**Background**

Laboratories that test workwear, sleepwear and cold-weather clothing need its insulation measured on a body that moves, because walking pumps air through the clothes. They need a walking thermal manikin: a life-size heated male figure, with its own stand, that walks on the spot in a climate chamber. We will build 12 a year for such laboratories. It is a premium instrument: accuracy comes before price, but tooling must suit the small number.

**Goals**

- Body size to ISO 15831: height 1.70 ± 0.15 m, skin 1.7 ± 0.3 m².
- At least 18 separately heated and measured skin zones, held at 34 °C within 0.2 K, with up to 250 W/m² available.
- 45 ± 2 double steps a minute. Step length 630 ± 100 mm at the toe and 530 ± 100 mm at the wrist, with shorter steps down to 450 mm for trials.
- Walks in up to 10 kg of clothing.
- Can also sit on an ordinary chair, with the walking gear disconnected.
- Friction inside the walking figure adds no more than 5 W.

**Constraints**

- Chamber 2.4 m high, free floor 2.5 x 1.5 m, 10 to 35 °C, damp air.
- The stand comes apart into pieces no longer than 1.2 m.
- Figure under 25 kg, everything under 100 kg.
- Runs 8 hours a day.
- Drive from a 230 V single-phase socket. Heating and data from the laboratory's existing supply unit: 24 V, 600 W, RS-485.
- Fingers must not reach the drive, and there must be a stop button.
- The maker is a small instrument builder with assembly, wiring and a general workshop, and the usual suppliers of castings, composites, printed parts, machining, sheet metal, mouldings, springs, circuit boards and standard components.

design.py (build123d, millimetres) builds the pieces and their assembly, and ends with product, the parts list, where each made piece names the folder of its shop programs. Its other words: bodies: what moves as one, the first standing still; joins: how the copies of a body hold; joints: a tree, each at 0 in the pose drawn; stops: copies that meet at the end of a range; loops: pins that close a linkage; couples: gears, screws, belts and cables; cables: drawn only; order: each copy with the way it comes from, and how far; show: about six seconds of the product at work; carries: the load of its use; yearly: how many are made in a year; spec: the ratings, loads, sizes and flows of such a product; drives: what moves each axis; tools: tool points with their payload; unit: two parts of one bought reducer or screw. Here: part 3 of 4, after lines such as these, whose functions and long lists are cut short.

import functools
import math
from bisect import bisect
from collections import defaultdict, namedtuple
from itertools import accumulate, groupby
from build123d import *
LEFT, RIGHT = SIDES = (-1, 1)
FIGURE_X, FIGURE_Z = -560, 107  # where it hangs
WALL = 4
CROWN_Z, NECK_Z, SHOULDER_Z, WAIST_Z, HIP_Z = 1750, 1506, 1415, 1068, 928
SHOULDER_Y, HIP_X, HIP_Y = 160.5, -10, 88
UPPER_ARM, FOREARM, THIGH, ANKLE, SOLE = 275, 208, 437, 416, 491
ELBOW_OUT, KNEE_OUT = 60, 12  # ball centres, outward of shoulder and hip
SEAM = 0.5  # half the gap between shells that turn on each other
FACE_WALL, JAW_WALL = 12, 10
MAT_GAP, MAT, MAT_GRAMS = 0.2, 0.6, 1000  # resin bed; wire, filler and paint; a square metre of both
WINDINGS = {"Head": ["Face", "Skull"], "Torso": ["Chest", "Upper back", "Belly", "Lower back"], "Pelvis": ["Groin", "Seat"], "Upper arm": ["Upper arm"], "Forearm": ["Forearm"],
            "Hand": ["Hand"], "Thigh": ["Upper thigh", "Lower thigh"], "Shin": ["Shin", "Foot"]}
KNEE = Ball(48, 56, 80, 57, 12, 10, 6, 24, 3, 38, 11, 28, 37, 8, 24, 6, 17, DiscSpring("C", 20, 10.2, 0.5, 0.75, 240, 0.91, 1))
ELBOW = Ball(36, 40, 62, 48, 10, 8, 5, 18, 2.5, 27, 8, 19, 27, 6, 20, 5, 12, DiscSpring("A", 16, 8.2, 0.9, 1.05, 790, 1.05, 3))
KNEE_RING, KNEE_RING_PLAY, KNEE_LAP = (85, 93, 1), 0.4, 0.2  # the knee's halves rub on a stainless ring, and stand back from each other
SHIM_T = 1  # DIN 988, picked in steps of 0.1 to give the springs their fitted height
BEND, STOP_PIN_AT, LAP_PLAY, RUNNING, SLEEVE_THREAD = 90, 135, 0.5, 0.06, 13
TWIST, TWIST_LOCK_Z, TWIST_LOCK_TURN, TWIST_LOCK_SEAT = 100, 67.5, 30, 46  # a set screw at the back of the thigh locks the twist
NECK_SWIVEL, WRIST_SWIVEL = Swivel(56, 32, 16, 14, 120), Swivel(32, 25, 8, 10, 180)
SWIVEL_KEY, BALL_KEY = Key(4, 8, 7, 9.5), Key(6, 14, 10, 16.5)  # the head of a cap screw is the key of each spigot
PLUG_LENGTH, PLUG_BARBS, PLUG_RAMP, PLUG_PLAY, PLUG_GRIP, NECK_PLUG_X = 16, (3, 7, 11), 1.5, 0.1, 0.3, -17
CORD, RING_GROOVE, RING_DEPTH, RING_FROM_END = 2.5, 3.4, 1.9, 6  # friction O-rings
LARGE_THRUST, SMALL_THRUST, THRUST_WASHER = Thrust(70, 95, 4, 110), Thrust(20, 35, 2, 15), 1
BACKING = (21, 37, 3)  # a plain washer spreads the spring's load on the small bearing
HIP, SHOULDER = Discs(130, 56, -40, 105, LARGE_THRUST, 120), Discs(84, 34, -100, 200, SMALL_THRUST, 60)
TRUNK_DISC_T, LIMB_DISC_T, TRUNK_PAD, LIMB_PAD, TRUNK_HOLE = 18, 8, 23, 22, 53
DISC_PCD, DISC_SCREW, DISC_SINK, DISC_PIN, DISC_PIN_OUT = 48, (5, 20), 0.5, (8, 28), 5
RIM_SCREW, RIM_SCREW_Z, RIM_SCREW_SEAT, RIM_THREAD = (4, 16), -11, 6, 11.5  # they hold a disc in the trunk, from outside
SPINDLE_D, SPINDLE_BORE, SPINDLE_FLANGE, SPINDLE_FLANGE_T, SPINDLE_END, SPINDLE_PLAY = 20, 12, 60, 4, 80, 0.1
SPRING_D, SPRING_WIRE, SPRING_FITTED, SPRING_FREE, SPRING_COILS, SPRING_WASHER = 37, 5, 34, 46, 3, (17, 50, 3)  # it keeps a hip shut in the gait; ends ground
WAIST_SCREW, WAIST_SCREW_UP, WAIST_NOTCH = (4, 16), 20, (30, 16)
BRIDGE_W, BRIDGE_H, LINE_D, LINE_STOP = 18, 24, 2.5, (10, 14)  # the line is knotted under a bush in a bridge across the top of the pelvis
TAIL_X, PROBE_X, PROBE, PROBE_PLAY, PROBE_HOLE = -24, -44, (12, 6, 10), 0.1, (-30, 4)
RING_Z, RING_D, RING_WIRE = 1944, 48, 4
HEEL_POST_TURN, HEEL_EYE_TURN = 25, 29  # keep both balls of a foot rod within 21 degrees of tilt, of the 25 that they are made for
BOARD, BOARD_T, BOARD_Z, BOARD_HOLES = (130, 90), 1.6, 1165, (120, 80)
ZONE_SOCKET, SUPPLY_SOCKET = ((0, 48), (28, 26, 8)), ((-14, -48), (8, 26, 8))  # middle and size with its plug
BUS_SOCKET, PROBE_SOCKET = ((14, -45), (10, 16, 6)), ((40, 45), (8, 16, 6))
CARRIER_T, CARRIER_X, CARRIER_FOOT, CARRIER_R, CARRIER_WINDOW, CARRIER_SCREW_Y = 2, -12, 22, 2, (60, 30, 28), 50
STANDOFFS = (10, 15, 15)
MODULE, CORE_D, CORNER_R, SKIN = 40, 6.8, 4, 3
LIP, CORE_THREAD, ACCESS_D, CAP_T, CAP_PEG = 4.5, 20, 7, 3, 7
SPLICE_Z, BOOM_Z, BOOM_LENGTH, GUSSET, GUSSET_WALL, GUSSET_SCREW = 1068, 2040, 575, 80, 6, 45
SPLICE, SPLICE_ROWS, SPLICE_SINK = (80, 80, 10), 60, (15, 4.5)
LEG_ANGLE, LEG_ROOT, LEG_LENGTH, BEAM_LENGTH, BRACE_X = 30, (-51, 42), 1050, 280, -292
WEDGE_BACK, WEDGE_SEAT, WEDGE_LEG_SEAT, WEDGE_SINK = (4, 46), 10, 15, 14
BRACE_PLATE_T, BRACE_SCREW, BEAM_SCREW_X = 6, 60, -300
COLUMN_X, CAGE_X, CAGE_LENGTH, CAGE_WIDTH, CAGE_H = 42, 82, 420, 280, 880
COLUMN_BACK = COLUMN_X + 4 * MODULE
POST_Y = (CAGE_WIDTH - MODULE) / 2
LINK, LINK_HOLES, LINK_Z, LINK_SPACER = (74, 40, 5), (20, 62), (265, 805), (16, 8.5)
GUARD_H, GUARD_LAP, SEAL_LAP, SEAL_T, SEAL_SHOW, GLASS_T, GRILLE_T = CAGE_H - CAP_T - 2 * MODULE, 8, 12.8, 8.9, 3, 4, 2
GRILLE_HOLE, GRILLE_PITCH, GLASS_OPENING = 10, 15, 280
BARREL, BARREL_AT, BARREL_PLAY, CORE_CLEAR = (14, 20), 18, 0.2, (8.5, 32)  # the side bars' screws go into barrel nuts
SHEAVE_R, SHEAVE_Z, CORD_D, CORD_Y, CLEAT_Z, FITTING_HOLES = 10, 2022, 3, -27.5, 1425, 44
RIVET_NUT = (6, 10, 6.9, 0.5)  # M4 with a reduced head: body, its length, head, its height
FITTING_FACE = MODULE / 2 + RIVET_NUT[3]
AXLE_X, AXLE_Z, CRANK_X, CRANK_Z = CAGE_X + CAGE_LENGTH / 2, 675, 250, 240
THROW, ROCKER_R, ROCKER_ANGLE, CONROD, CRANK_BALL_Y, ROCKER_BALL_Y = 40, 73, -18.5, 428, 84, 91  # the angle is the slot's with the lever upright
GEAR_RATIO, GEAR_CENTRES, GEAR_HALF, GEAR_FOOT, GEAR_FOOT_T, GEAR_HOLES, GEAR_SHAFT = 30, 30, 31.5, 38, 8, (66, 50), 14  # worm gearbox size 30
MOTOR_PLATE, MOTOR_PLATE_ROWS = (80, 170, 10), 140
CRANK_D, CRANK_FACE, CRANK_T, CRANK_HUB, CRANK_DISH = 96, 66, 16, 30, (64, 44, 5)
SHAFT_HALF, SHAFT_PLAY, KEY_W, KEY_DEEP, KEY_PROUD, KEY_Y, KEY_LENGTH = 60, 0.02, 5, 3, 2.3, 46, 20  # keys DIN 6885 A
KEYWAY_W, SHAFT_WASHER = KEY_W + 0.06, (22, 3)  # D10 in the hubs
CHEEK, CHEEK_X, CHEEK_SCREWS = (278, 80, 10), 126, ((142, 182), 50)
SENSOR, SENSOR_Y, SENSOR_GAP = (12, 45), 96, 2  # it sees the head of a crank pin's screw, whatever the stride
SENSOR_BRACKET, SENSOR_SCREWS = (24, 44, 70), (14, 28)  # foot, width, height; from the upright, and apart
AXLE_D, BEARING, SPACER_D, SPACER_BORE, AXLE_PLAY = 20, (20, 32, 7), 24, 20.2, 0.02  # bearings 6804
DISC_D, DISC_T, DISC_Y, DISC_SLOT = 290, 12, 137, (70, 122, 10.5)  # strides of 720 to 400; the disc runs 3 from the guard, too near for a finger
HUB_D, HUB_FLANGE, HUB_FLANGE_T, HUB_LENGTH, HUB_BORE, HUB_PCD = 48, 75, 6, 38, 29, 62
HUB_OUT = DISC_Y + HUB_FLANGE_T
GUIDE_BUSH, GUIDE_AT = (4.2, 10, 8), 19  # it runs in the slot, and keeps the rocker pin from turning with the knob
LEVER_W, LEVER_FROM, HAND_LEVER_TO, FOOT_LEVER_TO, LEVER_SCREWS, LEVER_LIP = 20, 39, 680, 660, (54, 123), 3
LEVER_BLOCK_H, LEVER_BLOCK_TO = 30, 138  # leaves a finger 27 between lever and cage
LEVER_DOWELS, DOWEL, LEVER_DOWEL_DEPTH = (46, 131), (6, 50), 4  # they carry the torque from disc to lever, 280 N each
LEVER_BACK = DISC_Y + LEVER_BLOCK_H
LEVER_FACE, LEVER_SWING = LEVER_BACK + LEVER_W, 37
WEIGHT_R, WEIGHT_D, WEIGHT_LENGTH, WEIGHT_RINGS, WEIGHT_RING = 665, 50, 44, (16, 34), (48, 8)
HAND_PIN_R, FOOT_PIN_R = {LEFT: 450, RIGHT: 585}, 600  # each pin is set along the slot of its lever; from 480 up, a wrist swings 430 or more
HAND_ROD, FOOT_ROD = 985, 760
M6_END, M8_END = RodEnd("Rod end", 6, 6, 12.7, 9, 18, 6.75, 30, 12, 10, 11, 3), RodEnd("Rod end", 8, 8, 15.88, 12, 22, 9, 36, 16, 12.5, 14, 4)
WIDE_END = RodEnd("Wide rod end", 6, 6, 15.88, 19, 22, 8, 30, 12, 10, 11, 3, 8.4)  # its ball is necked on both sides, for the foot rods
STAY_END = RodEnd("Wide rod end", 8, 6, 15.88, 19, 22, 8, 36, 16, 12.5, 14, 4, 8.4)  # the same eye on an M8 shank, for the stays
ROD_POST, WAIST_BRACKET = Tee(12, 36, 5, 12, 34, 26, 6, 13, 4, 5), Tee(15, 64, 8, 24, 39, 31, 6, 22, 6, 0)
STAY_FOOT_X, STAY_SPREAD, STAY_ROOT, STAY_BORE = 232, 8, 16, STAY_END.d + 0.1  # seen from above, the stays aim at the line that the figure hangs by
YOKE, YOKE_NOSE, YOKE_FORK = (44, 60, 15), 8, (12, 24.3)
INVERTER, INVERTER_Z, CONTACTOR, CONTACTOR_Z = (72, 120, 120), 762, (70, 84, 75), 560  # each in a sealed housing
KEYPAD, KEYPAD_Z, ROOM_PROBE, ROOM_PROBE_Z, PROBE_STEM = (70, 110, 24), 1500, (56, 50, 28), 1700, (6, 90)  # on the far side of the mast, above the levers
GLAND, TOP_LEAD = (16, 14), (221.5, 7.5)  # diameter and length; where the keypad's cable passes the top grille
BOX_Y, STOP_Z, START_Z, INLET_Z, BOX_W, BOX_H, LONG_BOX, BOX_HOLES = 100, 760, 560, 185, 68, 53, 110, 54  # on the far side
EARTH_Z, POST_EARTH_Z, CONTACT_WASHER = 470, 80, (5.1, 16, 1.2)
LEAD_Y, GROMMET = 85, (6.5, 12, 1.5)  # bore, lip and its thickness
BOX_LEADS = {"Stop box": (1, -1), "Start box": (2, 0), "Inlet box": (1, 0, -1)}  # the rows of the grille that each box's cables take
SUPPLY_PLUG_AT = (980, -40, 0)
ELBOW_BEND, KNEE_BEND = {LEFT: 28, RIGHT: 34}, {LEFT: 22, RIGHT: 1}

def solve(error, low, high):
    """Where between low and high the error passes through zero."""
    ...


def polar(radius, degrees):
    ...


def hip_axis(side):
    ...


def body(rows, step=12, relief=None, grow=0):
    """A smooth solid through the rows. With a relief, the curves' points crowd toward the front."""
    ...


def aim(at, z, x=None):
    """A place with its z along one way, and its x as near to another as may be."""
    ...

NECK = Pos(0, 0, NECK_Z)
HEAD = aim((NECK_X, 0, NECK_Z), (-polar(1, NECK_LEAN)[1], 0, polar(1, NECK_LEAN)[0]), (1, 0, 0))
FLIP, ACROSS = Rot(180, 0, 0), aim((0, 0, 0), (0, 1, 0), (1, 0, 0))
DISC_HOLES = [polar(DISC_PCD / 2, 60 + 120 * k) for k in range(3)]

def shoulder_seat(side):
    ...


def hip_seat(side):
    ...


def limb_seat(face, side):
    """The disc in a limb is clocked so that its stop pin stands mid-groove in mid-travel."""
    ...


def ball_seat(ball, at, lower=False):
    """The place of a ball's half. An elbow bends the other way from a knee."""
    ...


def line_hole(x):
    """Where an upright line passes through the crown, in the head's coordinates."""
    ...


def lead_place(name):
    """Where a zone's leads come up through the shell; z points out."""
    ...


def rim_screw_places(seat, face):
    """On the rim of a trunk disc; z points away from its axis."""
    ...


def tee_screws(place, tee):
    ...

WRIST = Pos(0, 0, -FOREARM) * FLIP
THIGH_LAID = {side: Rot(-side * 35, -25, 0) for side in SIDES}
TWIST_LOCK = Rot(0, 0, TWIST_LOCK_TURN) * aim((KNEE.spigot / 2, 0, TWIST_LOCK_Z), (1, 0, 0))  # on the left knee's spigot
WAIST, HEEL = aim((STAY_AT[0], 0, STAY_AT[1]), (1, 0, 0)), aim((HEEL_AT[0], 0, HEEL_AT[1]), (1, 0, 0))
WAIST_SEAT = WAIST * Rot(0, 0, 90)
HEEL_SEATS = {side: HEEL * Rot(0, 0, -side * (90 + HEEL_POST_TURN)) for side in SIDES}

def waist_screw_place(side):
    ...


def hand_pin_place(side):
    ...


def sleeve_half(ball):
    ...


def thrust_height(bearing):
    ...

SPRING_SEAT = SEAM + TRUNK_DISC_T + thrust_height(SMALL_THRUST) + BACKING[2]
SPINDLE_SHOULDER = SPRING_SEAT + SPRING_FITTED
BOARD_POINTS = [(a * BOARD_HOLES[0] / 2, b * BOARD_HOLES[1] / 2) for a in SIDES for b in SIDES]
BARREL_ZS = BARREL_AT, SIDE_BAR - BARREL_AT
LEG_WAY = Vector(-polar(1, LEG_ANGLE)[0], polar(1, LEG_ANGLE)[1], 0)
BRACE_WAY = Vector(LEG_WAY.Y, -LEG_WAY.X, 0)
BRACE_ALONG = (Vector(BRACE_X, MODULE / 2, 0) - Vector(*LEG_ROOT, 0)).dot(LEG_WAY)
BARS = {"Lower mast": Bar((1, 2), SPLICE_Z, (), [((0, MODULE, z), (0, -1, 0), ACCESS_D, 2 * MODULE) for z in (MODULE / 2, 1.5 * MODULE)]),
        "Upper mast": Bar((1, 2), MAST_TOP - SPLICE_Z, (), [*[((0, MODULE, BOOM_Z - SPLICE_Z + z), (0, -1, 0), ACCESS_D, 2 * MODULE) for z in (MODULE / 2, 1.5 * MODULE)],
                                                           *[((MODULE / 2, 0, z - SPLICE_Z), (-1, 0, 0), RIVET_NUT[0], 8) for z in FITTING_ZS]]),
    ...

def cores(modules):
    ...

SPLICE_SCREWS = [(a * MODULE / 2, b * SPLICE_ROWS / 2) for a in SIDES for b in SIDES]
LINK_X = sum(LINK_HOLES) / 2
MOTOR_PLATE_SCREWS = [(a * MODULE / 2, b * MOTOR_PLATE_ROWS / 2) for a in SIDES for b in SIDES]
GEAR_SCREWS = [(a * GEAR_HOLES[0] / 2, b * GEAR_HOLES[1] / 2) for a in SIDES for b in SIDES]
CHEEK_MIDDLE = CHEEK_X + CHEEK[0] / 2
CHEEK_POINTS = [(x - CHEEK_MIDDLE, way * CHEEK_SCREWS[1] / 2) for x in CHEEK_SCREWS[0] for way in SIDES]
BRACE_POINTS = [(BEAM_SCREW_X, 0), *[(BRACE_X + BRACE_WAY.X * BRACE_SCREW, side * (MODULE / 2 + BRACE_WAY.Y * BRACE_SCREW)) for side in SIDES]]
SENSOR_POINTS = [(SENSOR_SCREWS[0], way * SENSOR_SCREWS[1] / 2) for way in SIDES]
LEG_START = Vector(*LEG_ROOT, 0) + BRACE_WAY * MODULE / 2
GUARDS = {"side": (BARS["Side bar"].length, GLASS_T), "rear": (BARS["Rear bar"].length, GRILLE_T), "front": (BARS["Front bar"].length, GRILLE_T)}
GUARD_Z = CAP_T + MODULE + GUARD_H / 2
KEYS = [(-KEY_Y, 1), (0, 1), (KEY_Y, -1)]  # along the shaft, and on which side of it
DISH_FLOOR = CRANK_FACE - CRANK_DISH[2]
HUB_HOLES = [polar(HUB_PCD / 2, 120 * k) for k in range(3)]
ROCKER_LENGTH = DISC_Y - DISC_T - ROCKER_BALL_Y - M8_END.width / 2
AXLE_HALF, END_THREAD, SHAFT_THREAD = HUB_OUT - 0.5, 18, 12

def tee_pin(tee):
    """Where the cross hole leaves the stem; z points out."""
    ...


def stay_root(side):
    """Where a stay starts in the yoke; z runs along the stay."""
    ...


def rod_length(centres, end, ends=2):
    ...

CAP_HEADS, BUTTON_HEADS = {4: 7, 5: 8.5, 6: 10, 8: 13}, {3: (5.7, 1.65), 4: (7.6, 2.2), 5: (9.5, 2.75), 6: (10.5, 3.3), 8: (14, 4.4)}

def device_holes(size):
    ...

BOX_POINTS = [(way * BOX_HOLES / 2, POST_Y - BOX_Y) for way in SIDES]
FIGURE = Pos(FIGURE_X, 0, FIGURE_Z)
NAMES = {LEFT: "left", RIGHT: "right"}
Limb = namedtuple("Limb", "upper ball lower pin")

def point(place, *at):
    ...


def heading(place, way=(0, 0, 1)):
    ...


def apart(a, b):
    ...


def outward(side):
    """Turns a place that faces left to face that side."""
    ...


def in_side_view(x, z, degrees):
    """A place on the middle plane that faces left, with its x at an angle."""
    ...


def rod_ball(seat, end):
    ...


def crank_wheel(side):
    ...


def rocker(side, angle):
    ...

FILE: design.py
def arm_places(side, swing):
    upper = FIGURE * Pos(0, side * SHOULDER_Y, SHOULDER_Z) * Rot(0, swing, 0)
    ball = upper * Pos(0, side * ELBOW_OUT, -UPPER_ARM)
    lower = ball * Rot(0, ELBOW_BEND[side], 0)
    return Limb(upper, ball, lower, lower * Pos(0, 0, -FOREARM) * hand_pin_place(side))


def leg_places(side, swing):
    upper = FIGURE * Pos(HIP_X, side * HIP_Y, HIP_Z) * Location((0, 0, 0), tuple(hip_axis(side)), side * swing)
    ball = upper * Pos(0, side * KNEE_OUT, -THIGH)
    lower = ball * Rot(0, -KNEE_BEND[side], 0)
    return Limb(upper, ball, lower, lower * HEEL_SEATS[side] * tee_pin(ROD_POST))


def pushed(places, side, lever_pin, length, end):
    """The swing of a limb at which its rod fits."""
    return solve(lambda swing: apart(rod_ball(places(side, swing).pin, end), rod_ball(lever_pin, end)) - length, -45 if places is arm_places else -25, 45)


CRANK_BALLS = {s: crank_wheel(s) * Pos(THROW, 0, CRANK_BALL_Y) for s in SIDES}
LEVER_ANGLE = {s: solve(lambda angle: apart(CRANK_BALLS[s], rocker(s, angle) * Pos(0, 0, ROCKER_BALL_Y)) - CONROD, -45, 45) for s in SIDES}
LEVERS = {s: in_side_view(AXLE_X, AXLE_Z, 90 + LEVER_ANGLE[s]) * outward(s) for s in SIDES}
ROCKER_BALLS = {s: rocker(s, LEVER_ANGLE[s]) * Pos(0, 0, ROCKER_BALL_Y) for s in SIDES}
HAND_PINS = {s: LEVERS[s] * Pos(HAND_PIN_R[s], 0, LEVER_FACE) for s in SIDES}
FOOT_PINS = {s: LEVERS[s] * Pos(-FOOT_PIN_R, 0, LEVER_FACE) for s in SIDES}
ARM_SWING = {s: pushed(arm_places, s, HAND_PINS[s], HAND_ROD, M6_END) for s in SIDES}
LEG_SWING = {s: pushed(leg_places, s, FOOT_PINS[s], FOOT_ROD, WIDE_END) for s in SIDES}
ARMS, LEGS = {s: arm_places(s, ARM_SWING[s]) for s in SIDES}, {s: leg_places(s, LEG_SWING[s]) for s in SIDES}
STAY_FEET = {s: Pos(STAY_FOOT_X, s * POST_Y, CAGE_H) for s in SIDES}
STAY_HINGE = point(FIGURE * WAIST, 0, 0, WAIST_BRACKET.pin)
STAY_WAY = point(rod_ball(Pos(STAY_FOOT_X, 0, CAGE_H), STAY_END), 0, 0, 0) - STAY_HINGE
STAY_REACH, STAY_YOKE = STAY_WAY.length, aim(STAY_HINGE, STAY_WAY.cross(Vector(0, 1, 0)), STAY_WAY)
STAY = (STAY_REACH - STAY_ROOT) / polar(1, STAY_SPREAD)[0]  # set so that the figure hangs plumb

# ---- Where the copies stand, and how they go together
PLACES, BODIES, JOINS, JOINTS, STOPS, LOOPS = defaultdict(list), defaultdict(list, stand=[]), [], [], [], []
UP, DOWN = Vector(0, 0, 1), Vector(0, 0, -1)


class Group:
    """A sub-assembly. It sets copies on a body, and keeps the steps in which they are put."""

    def __init__(self, name, body="stand"):
        self.name, self.body, self.steps = name, body, []

    def copy(self, piece, place, body=None):
        PLACES[piece].append(place)
        BODIES[body or self.body].append(name := f"{piece}-{len(PLACES[piece])}")
        return name

    def step(self, copies, way, travel):
        self.steps.append({"put": copies, "from": Vector(way).normalized(), "travel": travel} if self.steps else {"put": copies})

    def put(self, piece, *places, way=UP, travel=50, body=None):
        """Each copy comes in along a way in its own coordinates. Gives the last copy's name."""
        alike = defaultdict(list)
        for place in places:
            alike[tuple(round(v, 5) for v in heading(place, way))].append(name := self.copy(piece, place, body))
        for direction, copies in alike.items():
            self.step(copies, direction, travel)
        return name

    def lay(self, piece, place, how, body=None):
        self.steps.append({"put": [name := self.copy(piece, place, body)], "in_place": how})
        return name

    def fit(self, group, way, travel):
        self.steps.append({"group": group.name, "steps": group.steps})
        self.steps.append({"put": ["@" + group.name], "from": Vector(way).normalized(), "travel": travel})


def raised(places, height):
    return [place * Pos(0, 0, height) for place in places]


def hinge(name, on, moves, place, axis=UP, stop=None, **more):
    JOINTS.append({"name": name, "type": "hinge", "on": on, "moves": moves, "at": place.position, "axis": heading(place, axis), **more})
    STOPS.extend({"joint": name, "at": end, "between": stop} for end in (more["range"] if stop else ()))


def last(piece):
    return f"{piece}-{len(PLACES[piece])}"


# The stand
def upright(x, y, z):
    return aim((x, y, z), UP, (0, -1, 0))


def side_seat(x, half_width, z, side):
    return aim((x, side * half_width, z), (0, side, 0))


def profile_group(name, place, nuts=(), t_heads=(), way=UP):
    """A bar with its slot nuts, and with the core screws whose heads slide into the slot of the next bar."""
    modules, length = BARS[name][:2]
    group = Group(f"{name.lower()} {len(PLACES[name]) + 1}")
    group.put(name, place)
    if nuts:
        group.step([group.copy(f"Slot nut M{d}", seat * Pos(0, 0, -LIP)) for d, seats in nuts for seat in seats], heading(place, way), length + 30)
    for end in t_heads:
        if barrel := name == "Side bar":
            group.put("Barrel nut", place * aim((0, BARREL[1] / 2, BARREL_ZS[end]), (0, 1, 0)), travel=MODULE)
        group.put(f"Button screw M8x{30 if barrel else 20}", *[place * (Pos(0, 0, length) if end else FLIP) * Pos(*at, LIP) for at in cores(modules)])
    return group


def cap_end(group, name, copy, foot=False):
    modules, length = BARS[name][:2]
    place = PLACES[name][int(copy.rpartition("-")[2]) - 1]
    JOINS.append([group.put("End cap {}x{}".format(*(n * MODULE for n in modules)), place * (FLIP if foot else Pos(0, 0, length))), copy, "press"])


def splice_seats(way):
    return [side_seat(x, MODULE / 2, SPLICE_Z + z, s) for s in SIDES for x, z in SPLICE_SCREWS if z * way > 0]


MAST_LINK_SEATS, COLUMN_LINK_SEATS = ([side_seat(x, half, z, s) for s in SIDES for z in LINK_Z] for x, half in zip(LINK_HOLES, (MODULE / 2, MODULE)))
UPRIGHT_BLOCK = aim((FIGURE_X + SHEAVE_R, 0, BOOM_Z), DOWN)
CHEEK_BLOCK, CLEAT = (aim((0, -FITTING_FACE, z), (0, -1, 0), DOWN) for z in (SHEAVE_Z, CLEAT_Z))
DEVICES = {**{name: (aim((COLUMN_BACK, 0, z), (1, 0, 0)), size) for name, z, size in (("Inverter", INVERTER_Z, INVERTER), ("Contactor", CONTACTOR_Z, CONTACTOR))},
           **{name: (side_seat(0, MODULE / 2, z, RIGHT), size) for name, z, size in (("Keypad", KEYPAD_Z, KEYPAD), ("Room probe", ROOM_PROBE_Z, ROOM_PROBE))}}


def device_seats(*names):
    return [DEVICES[name][0] * Pos(*at) for name in names for at in device_holes(DEVICES[name][1])]


def mount_devices(group, *names):
    for name in names:
        group.put(name, DEVICES[name][0])
    group.put("Button screw M5x12", *raised(device_seats(*names), 2), travel=140)


def fitting_seats(place):
    return [place * Pos(way * FITTING_HOLES / 2, 0) for way in SIDES]


def floor_leg(side, plate_seat):
    half = Pos(0, 0, MODULE) * outward(-side)
    place = half * aim(LEG_START, LEG_WAY, BRACE_WAY)
    leg = profile_group("Floor leg", place)
    brace = half * aim(Vector(*LEG_ROOT, 0) + LEG_WAY * BRACE_ALONG, -BRACE_WAY, LEG_WAY)
    leg.fit(profile_group("Brace", brace, [(8, [aim(plate_seat, UP, heading(brace))])], (0,), DOWN), -heading(place), BRACE_ALONG + MODULE)
    wedge = leg.put("Wedge", half, way=-LEG_WAY)
    leg.put("Cap screw M8x30", *[place * FLIP * Pos(*at, WEDGE_LEG_SEAT) for at in cores((1, 2))], travel=80)
    JOINS.append([leg.put("Wedge cap", Pos(0, 0, 2 * MODULE + CAP_T / 2) * outward(-side), way=side * UP), wedge, "glue"])
    cap_end(leg, "Floor leg", last("Floor leg"))
    return leg

def base():
    plate_seats = [Pos(*at, 2 * MODULE) for at in BRACE_POINTS]
    wedge_seats = [side_seat(-MODULE / 2, MODULE / 2, MODULE, s) for s in SIDES]
    group = profile_group("Beam", aim((-MODULE, 0, MODULE), (-1, 0, 0), (0, 1, 0)), [(8, plate_seats[:1])], (0,))
    cap_end(group, "Beam", "Beam-1")
    group.fit(profile_group("Lower mast", upright(0, 0, 0), [(8, [*wedge_seats, *MAST_LINK_SEATS, *splice_seats(-1)])]), UP, 3 * MODULE)
    for side, seat in zip(SIDES, plate_seats[1:]):
        group.fit(floor_leg(side, seat.position), (0, side, 0), 100)
    group.put("Cap screw M8x20", *raised(wedge_seats, WEDGE_SEAT), travel=80)
    group.put("Brace plate", Pos(0, 0, 2 * MODULE))
    group.put("Button screw M8x16", *raised(plate_seats, BRACE_PLATE_T))
    return group


def gallows():
    corner = Pos(-MODULE, 0, BOOM_Z)
    mast_seat, boom_seat = corner * aim((0, 0, -GUSSET_SCREW), (-1, 0, 0)), corner * aim((-GUSSET_SCREW, 0, 0), DOWN)
    group = profile_group("Upper mast", upright(0, 0, SPLICE_Z), [(8, [*splice_seats(1), mast_seat]), (5, device_seats("Keypad", "Room probe"))])
    boom = profile_group("Boom", aim((-MODULE, 0, BOOM_Z + MODULE), (-1, 0, 0), (0, 1, 0)), [(8, [boom_seat]), (5, fitting_seats(UPRIGHT_BLOCK))], (0,))
    cap_end(boom, "Boom", "Boom-1")
    group.fit(boom, UP, 3 * MODULE)
    cap_end(group, "Upper mast", "Upper mast-1")
    group.put("Gusset", corner, way=(-1, 0, -1))
    group.put("Button screw M8x16", *raised([mast_seat, boom_seat], GUSSET_WALL), travel=90)
    group.put("Gusset cover", corner, way=(-1, 0, -1))
    for seat in raised([*fitting_seats(CHEEK_BLOCK), *fitting_seats(CLEAT)], -RIVET_NUT[3]):
        JOINS.append([group.put("Rivet nut", seat), "Upper mast-1", "crimp"])
    for name, place, screw_name in (("Upright block", UPRIGHT_BLOCK, "M5x12"), ("Cheek block", CHEEK_BLOCK, "M4x16"), ("Cleat", CLEAT, "M4x16")):
        group.put(name, place)
        group.put("Button screw " + screw_name, *raised(fitting_seats(place), 2))
    mount_devices(group, "Keypad", "Room probe")
    return group


# The drive
GEARBOX = Pos(CRANK_X, 0, CRANK_Z)
MOTOR = GEARBOX * Pos(GEAR_CENTRES, 0, 0)
SENSOR_FOOT = aim((COLUMN_BACK - MODULE / 2 - SENSOR_SCREWS[0], MODULE, CRANK_Z), (0, 1, 0), (1, 0, 0))
SENSOR_TIP = aim((CRANK_X - THROW - CAP_HEADS[8] / 2 - SENSOR_GAP, SENSOR_Y, CRANK_Z), (1, 0, 0))
EARTH, POST_EARTH = aim((COLUMN_BACK, MODULE / 2, EARTH_Z), (1, 0, 0), (0, 1, 0)), aim((CAGE_X, POST_Y, POST_EARTH_Z), (-1, 0, 0))
BOXES = {name: aim((CAGE_X, BOX_Y, z), (-1, 0, 0)) for name, z in (("Stop box", STOP_Z), ("Start box", START_Z), ("Inlet box", INLET_Z))}
BAR_ZS = CAP_T + MODULE / 2, CAGE_H - MODULE / 2
POST_XS = CAGE_X + MODULE / 2, CAGE_X + CAGE_LENGTH - MODULE / 2
FRONT_BAR_SEATS = {(s, z): aim((POST_XS[0], s * MODULE, z), (0, s, 0), way) for s in SIDES for z, way in zip(BAR_ZS, (DOWN, UP))}


def grille_row(box, step):
    """The height of an opening in the front grille, counted from the one behind a box."""
    return GUARD_Z + (round((BOXES[box].position.Z - GUARD_Z) / GRILLE_PITCH - 0.5) + 0.5 + step) * GRILLE_PITCH


def fit_rod_end(group, end, eye, ball, body):
    """With its jam nut. The ball belongs to the pin that it is bolted to."""
    group.put(f"Thin nut M{end.d}", eye * Pos(0, 0, -end.reach - end.nut))
    group.step([group.copy(f"{end.kind} M{end.d}", eye), group.copy(f"{end.kind} ball M{end.d}", ball * Rot(90, 0, 0), body)], heading(eye), 30)


def push_rod(name, piece, end, balls, bodies, twist=0):
    """A rod with a rod end at each end. With a twist, the far eye is locked askew of the near one."""
    group = Group(name, name)
    a, b = (ball.position for ball in balls)
    group.put(piece, aim((a + b) / 2, b - a))
    for ball, other, body in zip(balls, (b, a), bodies):
        away = (ball.position - other).normalized()
        eye = aim(ball.position, away, heading(ball).cross(away))
        if twist and ball is balls[1]:
            eye = aim(b, away, heading(balls[0]).cross(away)) * Rot(0, 0, twist)
        fit_rod_end(group, end, eye, ball, body)
    kind = "hinge" if end is M8_END else "ball"  # a connecting rod keeps its slant, so its balls work as hinges
    JOINTS.append({"name": name, "type": kind, "on": bodies[0], "moves": name, "at": a, "axis": heading(balls[0])})
    LOOPS.append({"between": [name, bodies[1]], "type": kind, "at": b, "axis": heading(balls[1])})
    return group


def gear_motor():
    group, shaft = Group("gear motor", "crank"), crank_wheel(LEFT) * FLIP
    keys = [shaft * aim((way * (GEAR_SHAFT / 2 - KEY_DEEP), 0, z), (way, 0, 0)) for z, way in KEYS]
    group.step([group.copy("Gearbox case", GEARBOX, "stand"), group.copy("Motor housing", MOTOR, "stand"), group.copy("Motor cowl", MOTOR, "stand"),
                group.copy("Motor rotor", MOTOR, "rotor"), group.copy("Worm wheel", shaft)], UP, 0)
    keyed = Group("crank shaft", "crank")
    keyed.put("Crank shaft", shaft)
    keyed.put("Key", keys[1])
    group.fit(keyed, (0, -1, 0), 2 * SHAFT_HALF)
    group.put("Key", keys[0], keys[2], travel=10)
    wheels = [crank_wheel(s) for s in SIDES]
    group.put("Crank wheel", *wheels)
    group.put("Shaft washer", *raised(wheels, DISH_FLOOR))
    group.put("Button screw M6x12", *raised(wheels, DISH_FLOOR + SHAFT_WASHER[1]))
    hinge("crank", "stand", "crank", shaft)
    hinge("motor", "stand", "rotor", MOTOR)
    return group


def earth_point(group, place):
    """The washer's teeth bite through the anodising."""
    for piece, height in (("Contact washer", 0), ("Ring terminal", CONTACT_WASHER[2]), ("Button screw M5x12", CONTACT_WASHER[2] + 1)):
        group.put(piece, place * Pos(0, 0, height), travel=25)


def column():
    plate_place = aim((COLUMN_BACK, 0, CRANK_Z), (1, 0, 0), (0, 1, 0))
    plate_seats = [aim(point(plate_place, *at), (1, 0, 0)) for at in MOTOR_PLATE_SCREWS]
    cheek_seats = [side_seat(CHEEK_MIDDLE + x, MODULE, AXLE_Z + z, s) for s in SIDES for x, z in CHEEK_POINTS]
    sensor_seats = [SENSOR_FOOT * Pos(*at) for at in SENSOR_POINTS]
    group = profile_group("Column", upright(COLUMN_X + 2 * MODULE, 0, CAP_T),
                          [(8, [*plate_seats, *cheek_seats, *COLUMN_LINK_SEATS, *FRONT_BAR_SEATS.values()]),
                           (5, [*device_seats("Inverter", "Contactor"), *[aim(seat.position, (0, 1, 0)) for seat in sensor_seats], aim(EARTH.position, (1, 0, 0))])])
    for foot in (True, False):
        cap_end(group, "Column", "Column-1", foot)
    group.put("Motor plate", plate_place)
    group.put("Cap screw M8x20", *raised(plate_seats, MOTOR_PLATE[2]))
    mount_devices(group, "Inverter", "Contactor")
    earth_point(group, EARTH)
    for side in SIDES:
        group.put("Cheek", in_side_view(CHEEK_MIDDLE, AXLE_Z, 0) * Pos(0, 0, -side * (MODULE + CHEEK[2] / 2) - CHEEK[2] / 2), way=-side * UP)
    group.put("Cap screw M8x20", *raised(cheek_seats, CHEEK[2]))
    group.put("Sensor bracket", SENSOR_FOOT)
    group.put("Button screw M5x12", *raised(sensor_seats, CARRIER_T), travel=90)
    group.put("Step sensor", SENSOR_TIP)
    upright_face = SENSOR_TIP * Pos(0, 0, SENSOR_FOOT.position.X - SENSOR_TIP.position.X)
    group.put("Thin nut M12", upright_face * FLIP, upright_face * Pos(0, 0, CARRIER_T), travel=35)
    group.fit(gear_motor(), (1, 0, 0), 200)
    group.put("Cap screw M6x16", *[plate_place * Pos(*at, MOTOR_PLATE[2] + GEAR_FOOT_T) for at in GEAR_SCREWS], travel=25)
    for side in SIDES:
        lever_body = f"{NAMES[side]} lever"
        hinge(lever_body, "stand", lever_body, LEVERS[side], -side * UP, range=[-LEVER_SWING - LEVER_ANGLE[side], LEVER_SWING - LEVER_ANGLE[side]])
        conrod = push_rod(f"{NAMES[side]} connecting rod", "Connecting rod", M8_END, (CRANK_BALLS[side], ROCKER_BALLS[side]), ("crank", lever_body))
        conrod.put("Cap screw M8x20", ROCKER_BALLS[side] * FLIP * Pos(0, 0, M8_END.width / 2), body=lever_body)
        group.put("Crank spacer", crank_wheel(side) * Pos(THROW, 0, CRANK_FACE), body="crank")
        group.fit(conrod, (0, side, 0), 50)
        group.put("Cap screw M8x40", CRANK_BALLS[side] * Pos(0, 0, M8_END.width / 2), travel=60, body="crank")
    return group


def guard(kind, piece, at, normal):
    place = aim((*at, GUARD_Z), normal, UP.cross(Vector(normal)))
    group = Group(f"{kind} guard {len(PLACES[piece]) + 1}")
    group.put(piece, place * Pos(0, 0, -GUARDS[kind][1] / 2))
    group.lay(f"{kind.capitalize()} seal", place, "wound")
    return group


def top_guard():
    group, place = Group("top guard"), Pos(AXLE_X, 0, BAR_ZS[1])
    group.put("Top grille", place * Pos(0, 0, -GRILLE_T / 2))
    for turn in (0, 180):
        group.put("Top seal", place * Rot(0, 0, turn) * Pos(0, POST_Y - MODULE / 2), way=(0, 1, 0), travel=20)
    group.put("Grommet", aim((*TOP_LEAD, BAR_ZS[1]), UP), travel=30)
    return group


def cage():
    group, drop = column(), CAGE_H + MODULE
    box_seats = [place * Pos(*at) for place in BOXES.values() for at in BOX_POINTS]
    for side in SIDES:
        low, high = (FRONT_BAR_SEATS[side, z] for z in BAR_ZS)
        group.put("Front bar", low, travel=80)
        group.fit(guard("front", "Front grille", (POST_XS[0], side * (POST_Y + MODULE / 2) / 2), (1, 0, 0)), (0, side, 0), 100)
        group.put("Front bar", high, travel=80)
        group.put("Button screw M8x75", *raised([low, high], BARS["Front bar"].length + LIP), travel=90)
        group.fit(profile_group("Post", upright(POST_XS[0], side * POST_Y, CAP_T), [(5, [*box_seats, POST_EARTH])] if side == RIGHT else ()), UP, drop)
        low, high = (aim((CAGE_X + MODULE, side * POST_Y, z), (1, 0, 0), -side * UP) for z in BAR_ZS)
        group.fit(profile_group("Side bar", low, (), (0, 1)), DOWN, 2 * MODULE)
        group.fit(guard("side", "Side guard", (AXLE_X, side * POST_Y), (0, side, 0)), UP, drop)
        group.fit(profile_group("Side bar", high, [(6, [STAY_FEET[side]])], (0, 1)), UP, 2 * MODULE)
    group.fit(top_guard(), (1, 0, 0), CAGE_LENGTH)
    group.put("Post", *[upright(POST_XS[1], side * POST_Y, CAP_T) for side in SIDES], travel=drop)
    low, high = (aim((POST_XS[1], MODULE / 2 - POST_Y, z), (0, 1, 0)) for z in BAR_ZS)
    group.fit(profile_group("Rear bar", low, (), (0, 1)), DOWN, 2 * MODULE)
    group.fit(guard("rear", "Rear grille", (POST_XS[1], 0), (1, 0, 0)), UP, drop)
    group.fit(profile_group("Rear bar", high, (), (0, 1)), UP, 2 * MODULE)
    for k in range(len(PLACES["Post"])):
        for foot in (True, False):
            cap_end(group, "Post", f"Post-{k + 1}", foot)
    group.put("Middle spacer", in_side_view(AXLE_X, AXLE_Z, 0) * Pos(0, 0, -MODULE), way=(0, -1, 0), travel=80)
    group.put("Axle", in_side_view(AXLE_X, AXLE_Z, 0), travel=2 * AXLE_HALF)
    for side in SIDES:
        mount_lever(group, side)
    earth_point(group, POST_EARTH)
    group.put("Grommet", *[aim((POST_XS[0], LEAD_Y, grille_row(box, step)), (-1, 0, 0), UP) for box, steps in BOX_LEADS.items() for step in steps], travel=30)
    for name, place in BOXES.items():
        group.step([group.copy(name, place), *([group.copy("Stop button", place * Pos(0, 0, BOX_H))] if name == "Stop box" else [])], heading(place), 60)
    group.put("Button screw M5x12", *raised(box_seats, 2), travel=110)
    return group


def lever_half(name, place, pin_seat, body):
    group = Group(f"{body} {name.lower()}", body)
    group.put(name, place * aim((0, 0, LEVER_BACK + LEVER_W / 2), (1, 0, 0), (0, 1, 0)))
    group.step([group.copy("Lever nut", pin_seat * Pos(0, 0, -LEVER_LIP))], heading(place, (1, 0, 0)), HAND_LEVER_TO / 2)
    return group


def lock_nuts(group, washer_name, seats):
    group.put(washer_name, *seats, travel=20)
    group.put("Nylon nut M5", *raised(seats, 1), travel=20)


def mount_lever(group, side):
    place, body = LEVERS[side], f"{NAMES[side]} lever"
    wheel = Group(body, body)
    wheel.put("Hub", hub := place * Pos(0, 0, HUB_OUT))
    for seat in (hub * Pos(0, 0, -HUB_LENGTH) * FLIP, hub):
        bearing = seat * Pos(0, 0, -BEARING[2])
        wheel.step([wheel.copy("Bearing outer ring", bearing), wheel.copy("Bearing inner ring", bearing, "stand")], heading(seat), 20)
        JOINS.append([last("Bearing outer ring"), last("Hub"), "press"])
        if seat is not hub:
            wheel.put("Hub spacer", hub * Pos(0, 0, BEARING[2] - HUB_LENGTH), body="stand")
    wheel.put("Disc", place * outward(side) * Pos(0, 0, -side * (DISC_Y - DISC_T / 2) - DISC_T / 2), way=side * UP)
    back = place * Pos(0, 0, DISC_Y - DISC_T)
    wheel.put("Button screw M5x30", *[hub * Pos(*at) for at in HUB_HOLES])
    lock_nuts(wheel, "Washer M5", [back * Pos(*at) * FLIP for at in HUB_HOLES])
    for way in SIDES:
        seat = Group(f"{body} block {way + 1}", body)
        copy = seat.put("Lever block", place * aim((0, 0, DISC_Y + LEVER_BLOCK_H / 2), (way, 0, 0), (0, way, 0)))
        for r in LEVER_DOWELS:
            JOINS.append([seat.put("Pin {}x{}".format(*DOWEL), back * Pos(way * r, 0), travel=60), copy, "press"])
        wheel.fit(seat, heading(place), 30)
    upper = lever_half("Hand lever", place, HAND_PINS[side], body)
    upper.put("Weight", weight := place * Pos(WEIGHT_R, 0, LEVER_FACE))
    for ring in WEIGHT_RINGS:
        upper.lay("Weight ring", weight * Pos(0, 0, ring), "opened")
    upper.put("Cap screw M6x35", place * Pos(WEIGHT_R, 0, LEVER_BACK) * FLIP)
    for half in (upper, lever_half("Foot lever", place * Rot(0, 0, 180), FOOT_PINS[side], body)):
        wheel.fit(half, heading(place), 50)
    bolts = [Pos(way * r, 0) for r in LEVER_SCREWS for way in SIDES]
    wheel.put("Cap screw M5x70", *[place * at * Pos(0, 0, LEVER_FACE) for at in bolts], travel=80)
    lock_nuts(wheel, "Large washer M5", [back * at * FLIP for at in bolts])
    group.put("Rocker pin", flange := ROCKER_BALLS[side] * Pos(0, 0, M8_END.width / 2 + ROCKER_LENGTH), travel=80, body=body)
    group.put("Guide bush", flange * Pos(-GUIDE_AT, 0), body=body)
    group.put("Cap screw M4x12", flange * Pos(-GUIDE_AT, 0, GUIDE_BUSH[2]), body=body)
    group.put("Outer spacer", place * Pos(0, 0, MODULE + CHEEK[2]), travel=110)
    group.fit(wheel, heading(place), 60)
    group.put("Large washer M8", hub)
    group.put("Cap screw M8x16", hub * Pos(0, 0, 2))
    group.put("Large washer M10", knob := ROCKER_BALLS[side] * Pos(0, 0, DISC_Y - ROCKER_BALL_Y), body=body)
    group.put("Star knob", knob * Pos(0, 0, 2.5), body=body)


# The figure
ZONE_PLACES = {}
BOARD_PLACES = [FIGURE * aim((CARRIER_X - depth + BOARD_T, 0, BOARD_Z), (-1, 0, 0), (0, -1, 0)) for depth in accumulate(gap + BOARD_T for gap in STANDOFFS)]
SOCKETS = {"Zone connector": ZONE_SOCKET, "Supply connector": SUPPLY_SOCKET, "Bus connector": BUS_SOCKET, "Probe connector": PROBE_SOCKET}
HANDED = {"Upper arm", "Hand", "Thigh"}


def piece_name(name, side):
    return f"{NAMES[side].capitalize()} {name.lower()}" if name in HANDED else name


def shell(name, place, body, side=LEFT):
    """Starts a sub-assembly with a shell. Gives it and the shell's copy."""
    group = Group(f"{name.lower()} {len(PLACES[name]) + 1 if name not in HANDED else NAMES[side]}", body)
    return group, group.put(piece_name(name, side), place * THIGH_LAID[side].inverse() if name == "Thigh" else place)


def wind(group, name, place, shells, side=LEFT):
    """The wire goes on while the shell turns on its sockets, before any joint is fitted."""
    layer = group.lay(piece_name(name, side) + " winding", place, "wound")
    JOINS.extend([layer, copy, "glue"] for copy in shells)
    ZONE_PLACES.update({(zone, side): (group.body, place, name in HANDED and side == RIGHT) for zone in WINDINGS[name]})
    return layer


def set_inserts(group, size, copy, *places):
    for place in places:
        JOINS.append([group.put("Insert " + size, place, travel=30), copy, "press"])


def set_plug(group, name, place, copy):
    JOINS.append([group.put(name, place, travel=30), copy, "press"])


def screw_on(group, name, tee, place, length):
    group.put(name, place)
    group.put(f"Cap screw M{tee.screw_d}x{length}", *raised(tee_screws(place, tee), tee.foot_t))


def key(group, place, size, d, z, body=None):
    return group.put(f"Cap screw M{size.d}x{size.length}", place * aim((d / 2, 0, z), (1, 0, 0)), travel=60, body=body)


def swivel_group(name, swivel, place, body):
    group = Group(name, body)
    copy = group.put(name.split()[-2].capitalize() + " spigot", place)
    group.lay(f"O-ring {swivel.d - 4}", place * Pos(0, 0, swivel.half - RING_FROM_END), "opened")
    plug, x = ("Joint plug", NECK_PLUG_X) if swivel is NECK_SWIVEL else ("Wrist plug", 0)
    set_plug(group, plug, place * Pos(x, 0, swivel.half), copy)
    return group


def ball_group(name, ball, upper, lower, bodies):
    """Two halves on their sleeve; disc springs at each end press them together. The lower half ends in a plug."""
    kind, lap = name.split()[-1].capitalize(), ACROSS
    halves = [Group(f"{name} {word}", body) for word, body in zip(("ball", "lower half"), bodies)]
    for group, place in zip(halves, (upper, lower)):
        half = group.put(kind + " half", place)
        JOINS.append([stop_pin := group.put(f"Pin {ball.pin}x{ball.pin_length}", place * lap * Pos(*polar(ball.stop_r, -STOP_PIN_AT), ball.pin_out - ball.pin_length)), half, "press"])
        if ball is KNEE:
            group.lay(f"O-ring {ball.spigot - 4}", place * Pos(0, 0, ball.length - RING_FROM_END), "opened")
    set_plug(halves[1], "Limb plug" if ball is KNEE else "Joint plug", lower * Pos(0, 0, ball.length), half)
    group, pivot = halves[0], upper * lap
    if ball is KNEE:
        group.put("Knee ring", pivot * Pos(0, 0, -KNEE_RING[2] / 2))
    group.fit(halves[1], heading(pivot), 60)
    group.put(kind + " sleeve", pivot * Pos(0, 0, -sleeve_half(ball)), travel=100)
    ends = pivot, pivot * FLIP
    group.put(kind + " shim", *raised(ends, ball.seat))
    for k in range(ball.spring.count):  # every other one is turned over
        seats = raised(ends, ball.seat + SHIM_T + (k + k % 2) * ball.spring.fitted)
        group.put(kind + " disc spring", *[seat * FLIP if k % 2 else seat for seat in seats], way=DOWN if k % 2 else UP)
    group.put(kind + " washer", *raised(ends, sleeve_half(ball)))
    group.put(f"Button screw M{ball.screw}x12", *raised(ends, sleeve_half(ball) + ball.washer_t))
    bend, other = round(heading(upper).get_angle(-heading(lower)), 1), f"{kind} half-{len(PLACES[kind + ' half']) - 1}"
    hinge(name, *bodies, pivot, DOWN, [stop_pin, other], range=[-bend, BEND - bend], holds_by=[other, half] if ball is ELBOW else "load")
    return group


def thrust_bearing(group, bearing, seat, way):
    """Its cage lies on a trunk disc at z = 0, and its outer washer turns with the limb."""
    size = f"{bearing.bore}x{bearing.d}"
    group.step([group.copy(f"Thrust cage {size}", seat, "trunk"), group.copy(f"Thrust washer {size}", seat * Pos(0, 0, bearing.cage + THRUST_WASHER))], way, SPINDLE_END + 10)


def limb_joint(group, copy, seat, trunk_seat, face):
    """Spindle, discs, bearings, spring, nut and plug, all put on in the open. Gives the two copies that end the travel."""
    limb_piece, trunk_piece = ("Thigh disc", "Pelvis disc") if face is HIP else ("Arm disc", "Chest disc")
    inward, travel = seat * FLIP, SPINDLE_END + 10
    set_inserts(group, "M5x8", copy, *[seat * Pos(*at, LIMB_DISC_T + SPINDLE_FLANGE_T) * FLIP for at in DISC_HOLES])
    spindle = group.put("Spindle", seat, way=DOWN)
    disc = group.put(limb_piece, seat, way=DOWN, travel=travel)
    JOINS.append([stop_pin := group.put("Pin {}x{}".format(*DISC_PIN), seat * Pos(face.stop_r, 0, -DISC_PIN_OUT), way=DOWN), disc, "press"])
    group.put("Sunk screw M5x20", *[inward * Pos(*at, -DISC_SINK) for at in DISC_HOLES])
    thrust_bearing(group, face.bearing, seat * Pos(0, 0, -thrust_height(face.bearing)), heading(inward))
    fixed = group.put(trunk_piece, trunk_seat * Pos(0, 0, -SEAM), way=DOWN, travel=travel, body="trunk")
    thrust_bearing(group, SMALL_THRUST, inward * Pos(0, 0, SEAM + TRUNK_DISC_T), heading(inward))
    for piece, depth in (("Washer M20", SPRING_SEAT - BACKING[2]), ("Relief spring", SPRING_SEAT), ("Large washer M16", SPINDLE_SHOULDER), ("Lock nut", SPINDLE_SHOULDER + SPRING_WASHER[2])):
        group.put(piece, inward * Pos(0, 0, depth), travel=travel)
    set_plug(group, "Limb plug", inward * Pos(0, 0, SPINDLE_END), spindle)
    return [stop_pin, fixed]


def mount_limb(trunk, limb_group, name, seat, face, side, swing, stop):
    """The trunk's lead is drawn out of the hole and plugged in; two screws then hold the limb."""
    trunk.fit(limb_group, heading(seat), SPINDLE_END + 10)
    trunk.put("Cap screw M{}x{}".format(*RIM_SCREW), *raised(rim_screw_places(seat, face), RIM_SCREW_SEAT), travel=60)
    hinge(name, "trunk", limb_group.body, seat, side * UP, stop, range=[face.low - swing, face.high - swing], holds_by="load")


def arm(trunk, side):
    places, word, seat = ARMS[side], NAMES[side], FIGURE * shoulder_seat(side)
    upper, lower, hand = (f"{word} {part}" for part in ("upper arm", "forearm", "hand"))
    group, copy = shell("Upper arm", places.upper, upper, side)
    wind(group, "Upper arm", places.upper, [copy], side)
    shoulder_stop = limb_joint(group, copy, places.upper * limb_seat(SHOULDER, side), seat, SHOULDER)
    top, bottom = places.ball * ball_seat(ELBOW, (0, 0, 0)), places.lower * ball_seat(ELBOW, (0, 0, 0), lower=True)
    group.fit(ball_group(f"{word} elbow", ELBOW, top, bottom, (upper, lower)), -heading(top), 50)
    key(group, top, BALL_KEY, ELBOW.spigot, ELBOW.key_z)
    forearm, copy = shell("Forearm", places.lower, lower)
    wind(forearm, "Forearm", places.lower, [copy], side)
    group.fit(forearm, heading(bottom), 50)
    key(group, bottom, BALL_KEY, ELBOW.spigot, ELBOW.key_z, lower)
    group.fit(swivel_group(f"{word} wrist spigot", WRIST_SWIVEL, wrist := places.lower * WRIST, lower), heading(wrist), 40)
    key(group, wrist, SWIVEL_KEY, WRIST_SWIVEL.d, -WRIST_SWIVEL.key_z, lower)
    mitten, copy = shell("Hand", wrist * FLIP, hand, side)
    set_inserts(mitten, "M6x10", copy, places.pin)
    wind(mitten, "Hand", wrist * FLIP, [copy], side)
    group.fit(mitten, heading(wrist), 40)
    stop = [key(group, wrist, SWIVEL_KEY, WRIST_SWIVEL.d, WRIST_SWIVEL.key_z, lower), copy]
    hinge(f"{word} wrist", lower, hand, wrist, UP, stop, range=[-WRIST_SWIVEL.turn / 2, WRIST_SWIVEL.turn / 2], holds_by=[last("O-ring 28"), copy])
    mount_limb(trunk, group, f"{word} shoulder", seat, SHOULDER, side, ARM_SWING[side], shoulder_stop)


def leg(trunk, side):
    places, word, seat = LEGS[side], NAMES[side], FIGURE * hip_seat(side)
    upper, knee, lower = (f"{word} {part}" for part in ("thigh", "kneecap", "shin"))
    group, copy = shell("Thigh", places.upper, upper, side)
    lock = places.ball * Rot(0, 0, -(1 + side) * TWIST_LOCK_TURN) * TWIST_LOCK
    set_inserts(group, "M6x10", copy, lock * Pos(0, 0, TWIST_LOCK_SEAT - KNEE.spigot / 2))
    wind(group, "Thigh", places.upper, [copy], side)
    hip_stop = limb_joint(group, copy, places.upper * limb_seat(HIP, side), seat, HIP)
    bottom = places.lower * FLIP
    group.fit(ball_group(f"{word} knee", KNEE, places.ball, bottom, (knee, lower)), -heading(places.ball), 60)
    stop = [key(group, places.ball, BALL_KEY, KNEE.spigot, KNEE.key_z, knee), copy]
    held = [group.put("Set screw M6x16", lock * Pos(0, 0, 16)), f"Knee half-{len(PLACES['Knee half']) - 1}"]
    hinge(f"{word} knee twist", upper, knee, places.ball, UP, stop, range=[-TWIST / 2, TWIST / 2], holds_by=held)
    shin, copy = shell("Shin", places.lower, lower)
    JOINS.append([foot := shin.put("Foot", places.lower, way=DOWN, travel=30), copy, "glue"])
    set_inserts(shin, "M4x8", foot, *tee_screws(post := places.lower * HEEL_SEATS[side], ROD_POST))
    layer = wind(shin, "Shin", places.lower, [copy, foot], side)
    shin.steps.append({"put": [shin.copy(part, places.lower) for part in ("Shoe upper", "Shoe sole")], "in_place": "tied"})
    JOINS.append([last("Shoe upper"), layer, "clamp"])  # the shoe is laced on
    screw_on(shin, "Rod post", ROD_POST, post, 12)
    group.fit(shin, heading(bottom), 60)
    key(group, bottom, BALL_KEY, KNEE.spigot, KNEE.key_z, lower)
    mount_limb(trunk, group, f"{word} hip", seat, HIP, side, LEG_SWING[side], hip_stop)


def board_stack():
    group = Group("board stack", "trunk")
    group.put("Carrier", FIGURE * Pos(CARRIER_X, 0, WAIST_Z))
    for k, (place, gap) in enumerate(zip(BOARD_PLACES, STANDOFFS)):
        group.put(f"Standoff M3x{gap}", *[place * Pos(*at, -gap) for at in BOARD_POINTS], travel=30)
        if not k:
            group.put("Nut M3", *[place * Pos(*at, -gap - CARRIER_T) * FLIP for at in BOARD_POINTS], travel=10)
        board = Group(f"zone board {k + 1}", "trunk")
        copy = board.put("Zone board", place)
        for name, (at, _) in SOCKETS.items():
            JOINS.append([board.put(name, place * Pos(*at, BOARD_T), travel=20), copy, "solder"])
        group.fit(board, heading(place), 30)
    group.put("Button screw M3x6", *[BOARD_PLACES[-1] * Pos(*at, BOARD_T) for at in BOARD_POINTS])
    return group


def torso():
    (group, chest), neck = shell("Chest", FIGURE, "trunk"), FIGURE * NECK
    JOINS.append([abdomen := group.put("Abdomen", FIGURE, way=DOWN, travel=30), chest, "glue"])
    wind(group, "Torso", FIGURE, [chest, abdomen])
    for side in SIDES:
        arm(group, side)
    group.fit(swivel_group("neck spigot", NECK_SWIVEL, neck, "trunk"), heading(neck), 50)
    key(group, neck, SWIVEL_KEY, NECK_SWIVEL.d, -NECK_SWIVEL.key_z)
    head, copy = shell("Head", FIGURE * HEAD, "head")
    wind(head, "Head", FIGURE * HEAD, [copy])
    JOINS.append([head.put("Air probe", FIGURE * HEAD * line_hole(PROBE_X) * Pos(0, 0, -PROBE[2])), copy, "glue"])
    group.fit(head, heading(neck), 50)
    stop = [key(group, neck, SWIVEL_KEY, NECK_SWIVEL.d, NECK_SWIVEL.key_z), "Head-1"]
    hinge("neck", "trunk", "head", neck, UP, stop, range=[-NECK_SWIVEL.turn / 2, NECK_SWIVEL.turn / 2], holds_by=[last("O-ring 52"), "Head-1"])
    return group


def figure():
    # With stays and rods off, the cord lets the figure down onto a chair or the floor; the range is what the rods allow
    JOINTS.append({"name": "hoist", "type": "cord", "on": "stand", "moves": "trunk", "at": [FIGURE_X, 0, SHEAVE_Z], "axis": DOWN, "range": [0, 20]})
    group, copy = shell("Pelvis", FIGURE, "trunk")
    carrier_seats = [FIGURE * Pos(0, s * CARRIER_SCREW_Y, WAIST_Z) for s in SIDES]
    waist_seats = [FIGURE * waist_screw_place(s) for s in SIDES]
    set_inserts(group, "M4x8", copy, *carrier_seats, *waist_seats)
    set_inserts(group, "M6x10", copy, *tee_screws(FIGURE * WAIST_SEAT, WAIST_BRACKET))
    wind(group, "Pelvis", FIGURE, [copy])
    screw_on(group, "Waist bracket", WAIST_BRACKET, FIGURE * WAIST_SEAT, 16)
    for side in SIDES:
        leg(group, side)
    group.lay("Line stop", FIGURE * Pos(0, 0, WAIST_Z - BRIDGE_H - LINE_STOP[1]), "threaded")
    group.fit(board_stack(), UP, 60)
    group.put("Button screw M4x10", *raised(carrier_seats, CARRIER_T), travel=170)
    JOINS.append([group.put("Cable grip", FIGURE * Pos(0, 0, WAIST_Z)), "Pelvis-1", "glue"])
    group.fit(torso(), UP, 200)
    group.put("Cap screw M4x16", *raised(waist_seats, WAIST_SCREW[1] - 8), travel=40)
    group.put("Ring", in_side_view(FIGURE_X, RING_Z, 0))
    return group


def mount_rod(group, name, piece, end, seats, bodies, way, twist=0):
    for seat, body in zip(seats, bodies):
        group.put("Rod spacer", seat, travel=20, body=body)
    balls = [rod_ball(seat, end) for seat in seats]
    group.fit(push_rod(name, piece, end, balls, bodies, twist), way, 60)
    for ball, body in zip(balls, bodies):
        group.put("Cap screw M6x35" if end is WIDE_END else "Cap screw M6x25", ball * Pos(0, 0, end.width / 2), travel=45, body=body)


def mount_stays(group):
    wishbone, balls = Group("stay", "stay"), [rod_ball(STAY_FEET[side], STAY_END) for side in SIDES]
    yoke = wishbone.put("Stay yoke", STAY_YOKE)
    for side, ball in zip(SIDES, balls):
        root = STAY_YOKE * stay_root(side)
        JOINS.append([wishbone.put("Stay", root * Pos(0, 0, rod_length(STAY, STAY_END, 1) / 2)), yoke, "glue"])
        fit_rod_end(wishbone, STAY_END, aim(ball.position, heading(root), UP.cross(heading(root))), ball, "stand")
    group.put("Stay spacer", *STAY_FEET.values(), travel=20)
    group.fit(wishbone, (-1, 0, 0.3), 900)
    group.put("Washer M6", *raised(balls, STAY_END.width / 2), travel=20)
    group.put("Cap screw M6x40", *raised(balls, STAY_END.width / 2 + 1.6))
    hinge("stay", "stand", "stay", balls[0], (0, 1, 0))
    LOOPS.append({"between": ["stay", "trunk"], "at": STAY_HINGE, "axis": (0, 1, 0)})

def whole():
    group = base()
    group.fit(gallows(), UP, 100)
    group.put("Splice plate", *[aim((0, s * MODULE / 2, SPLICE_Z), (0, s, 0), (1, 0, 0)) for s in SIDES])
    group.put("Button screw M8x16", *raised([*splice_seats(-1), *splice_seats(1)], SPLICE[2] - SPLICE_SINK[1]))
    group.fit(cage(), (1, 0, 0), 300)
    group.put("Link spacer", *MAST_LINK_SEATS, way=(0, 0, 1), travel=25)
    group.put("Link plate", *[aim((LINK_X, s * MODULE, z), (0, s, 0), (1, 0, 0)) for s in SIDES for z in LINK_Z], travel=15)
    group.put("Button screw M8x35", *raised(MAST_LINK_SEATS, MODULE / 2 + LINK[2]), travel=40)
    group.put("Button screw M8x16", *raised(COLUMN_LINK_SEATS, LINK[2]), travel=18)
    mount_stays(group)
    group.fit(figure(), (-1, 0, 0), 1000)
    for piece, side, out in (("Shoulder screw", LEFT, 0), ("Washer M5", RIGHT, 0), ("Nylon nut M5", RIGHT, 1)):
        group.put(piece, STAY_YOKE * side_seat(0, YOKE[1] / 2 + out, 0, side), travel=80, body="stay")
    for side, word in NAMES.items():
        mount_rod(group, f"{word} hand rod", "Hand rod", M6_END, (HAND_PINS[side], ARMS[side].pin), (f"{word} lever", f"{word} hand"), (0, side, 0))
        mount_rod(group, f"{word} foot rod", "Foot rod", WIDE_END, (FOOT_PINS[side], LEGS[side].pin), (f"{word} lever", f"{word} shin"), (0, side, 0), side * HEEL_EYE_TURN)
    group.put("Supply plug", Pos(*SUPPLY_PLUG_AT))
    return group.steps


ORDER = whole()


# ---- Cables
# Mains, 230 V, fused 2 A in the inlet box: inlet box > contactor > inverter (3 x 0.75 mm2); inverter, 3 x 230 V 1.7 A > motor, 0.6 A (4 x 0.75 mm2, with its earth).
# Coil circuit, 230 V: inlet box > stop button (opens) > start box > contactor, which holds itself; the stop button so cuts the drive until it is started anew.
# Earth: inlet box > a terminal on the column, and one on the post that carries the boxes. Step sensor: 24 V 10 mA from the inverter, to its counter input.
# Keypad: 24 V 50 mA and data from the inverter (8 x 0.14 mm2). It runs, stops and jogs the drive, sets its speed and shows the count, from outside the levers' sweep.
# Heating, 24 V 25 A at most, from a separate supply box, which has the safety switch and an 8 A fuse for each board: supply plug > a 2 x 0.82 mm2 cable to each zone board;
# a pair of wires from a channel to each of the 22 zones, 1.7 A at most, through the plug of every joint on its way. Each zone is on for 93% of the time at most,
# which gives 300 W a square metre, and 7.5 A a board. The air probe in the crown has an input of its own on the last board, 3.3 V 0.2 mA.
# Data: RS-485, supply plug > the three boards in a row, and supply plug > the room probe, 24 V 10 mA, which reads the air clear of the body's warmth.
# The wires have slack for their joints' ranges and to draw each plug out, and are drawn taut
LEAD_D, JUMPER_D, DATA_D, KEYPAD_D, MAINS_D, PROBE_WIRE_D, LEAD_PITCH = 1.1, 2, 3, 5, 6, 1.5, 2.6
LIMB_BOARDS, TRUNK_BOARD, PLUG = {LEFT: 0, RIGHT: 2}, 1, None  # a board serves the limbs of one side, and face or skull; a lead is parted at a plug
SUPPLY_SAG = [(-440, 26, 1180), (-403, 54, 1146), (-333, 48, 1087), (-187, 38, 1003), (-31, 40, 941), (62, 45, 918), (237, 40, 888), (390, 20, 888), (520, 0, 888), (583, -10, 835),
              (690, -20, 736), (790, -30, 480), (850, -40, 18)]
MAST_SLOT_X, KNOT = MODULE - 7.5, (7, 36)  # two cables lie in the mast's rear slot; the cord is tied to the ring
CORD_TAIL = [(SHEAVE_R, CORD_Y, 1380), (6, -36, 1130), (0, -36, 1000), (-2, -34, 640), (26, -54, 600), (44, -54, 556), (20, -54, 545), (4, -50, 625), (-9, -40, 590),
             (-10, -40, 500), (-10, -45, 210), (14, -58, 100), (24, -66, 50), (16, -90, 3)]
PROBE_WAY = [(PROBE_HOLE[0], 0, 818), (-100, 0, 850), (-128, 0, 930), (-112, 0, 1068), (-124, 4, 1200), (-122, 10, 1370), (-92, 20, 1455), (-72, 26, 1492)]
PROBE_OVER_HEAD = [(-44, 68, 1512), (-44, 80, 1580), (-44, 88, 1670), (PROBE_X, 66, 1740), (PROBE_X, 24, 1756), (PROBE_X, PROBE[0] / 2, 1753)]
TRUNK_LEADS = {"Chest": [(-44, 1340)], "Upper back": [(-44, 1340)], "Belly": [(-44, 1242), (-76, 1242), (-76, 1200)], "Lower back": [(-44, 1242), (42, 1242), (42, 1200)],
               "Groin": [(-44, 1242), (-76, 1242), (-76, 1130), (-62, 1100), (-62, 1000)], "Seat": [(-44, 1242), (34, 1242), (34, 1000)]}


def on(body, place, *points):
    return [(body, point(place, *at)) for at in points]


def cable(d, finish, way, radius=None):
    """Along straights from point to point, with each corner rounded."""
    through = [[*way[0], (way[1][1] - way[0][1]).normalized()]]
    for (_, before), (body, at), (_, after) in zip(way, way[1:], way[2:]):
        into, out = at - before, after - at
        reach = min((radius or 4 * d) * math.tan(math.radians(into.get_angle(out) / 2)), 0.48 * into.length, 0.48 * out.length)
        into, out = into.normalized(), out.normalized()
        through += [[body, at - into * reach, into], [body, at + out * reach, out]] if reach > 0.5 else [[body, at, out]]
    return {"d": d, "finish": finish, "through": [*through, [*way[-1], (way[-1][1] - way[-2][1]).normalized()]]}


def from_board(board, socket_sizes, across=0.0, reach=16):
    """Out of a plug, over the edge of its board."""
    (x, y), (_, depth, h) = socket_sizes
    return on("trunk", BOARD_PLACES[board], *[(x + across, y + math.copysign(depth / 2 + out, y), BOARD_T + h / 2) for out in (0, reach)])


def to_winding(name, side=LEFT):
    """Up through the shell's hole, onto the underside of the winding."""
    body, place, flipped = ZONE_PLACES[name, side]
    ends = [point(lead_place(name), 0, 0, z) for z in (-FACE_WALL - 2 * WALL, MAT_GAP)]
    return on(body, place, *[(at.X, -at.Y if flipped else at.Y, at.Z) for at in ends])


def through_plug(body, place, at, mouth):
    return [*on(body, place, (*at, mouth - PLUG_LENGTH)), PLUG, *on(body, place, (*at, mouth))]


def through_ball(ball, upper, lower, bodies, across):
    """Along the groove of each half, round the hub, and on to the plug."""
    r, y = (ball.hub + ball.channel) / 2, -ball.bore / 4
    x, z = polar(r + across, 40)
    way = [(across, y, ball.length + 3 * WALL), (across, y, r + across), (x, y, z)]
    return on(bodies[0], upper, *way) + on(bodies[1], lower, *way[:0:-1]) + through_plug(bodies[1], lower, (across, y), ball.length) + on(bodies[1], lower, way[0])
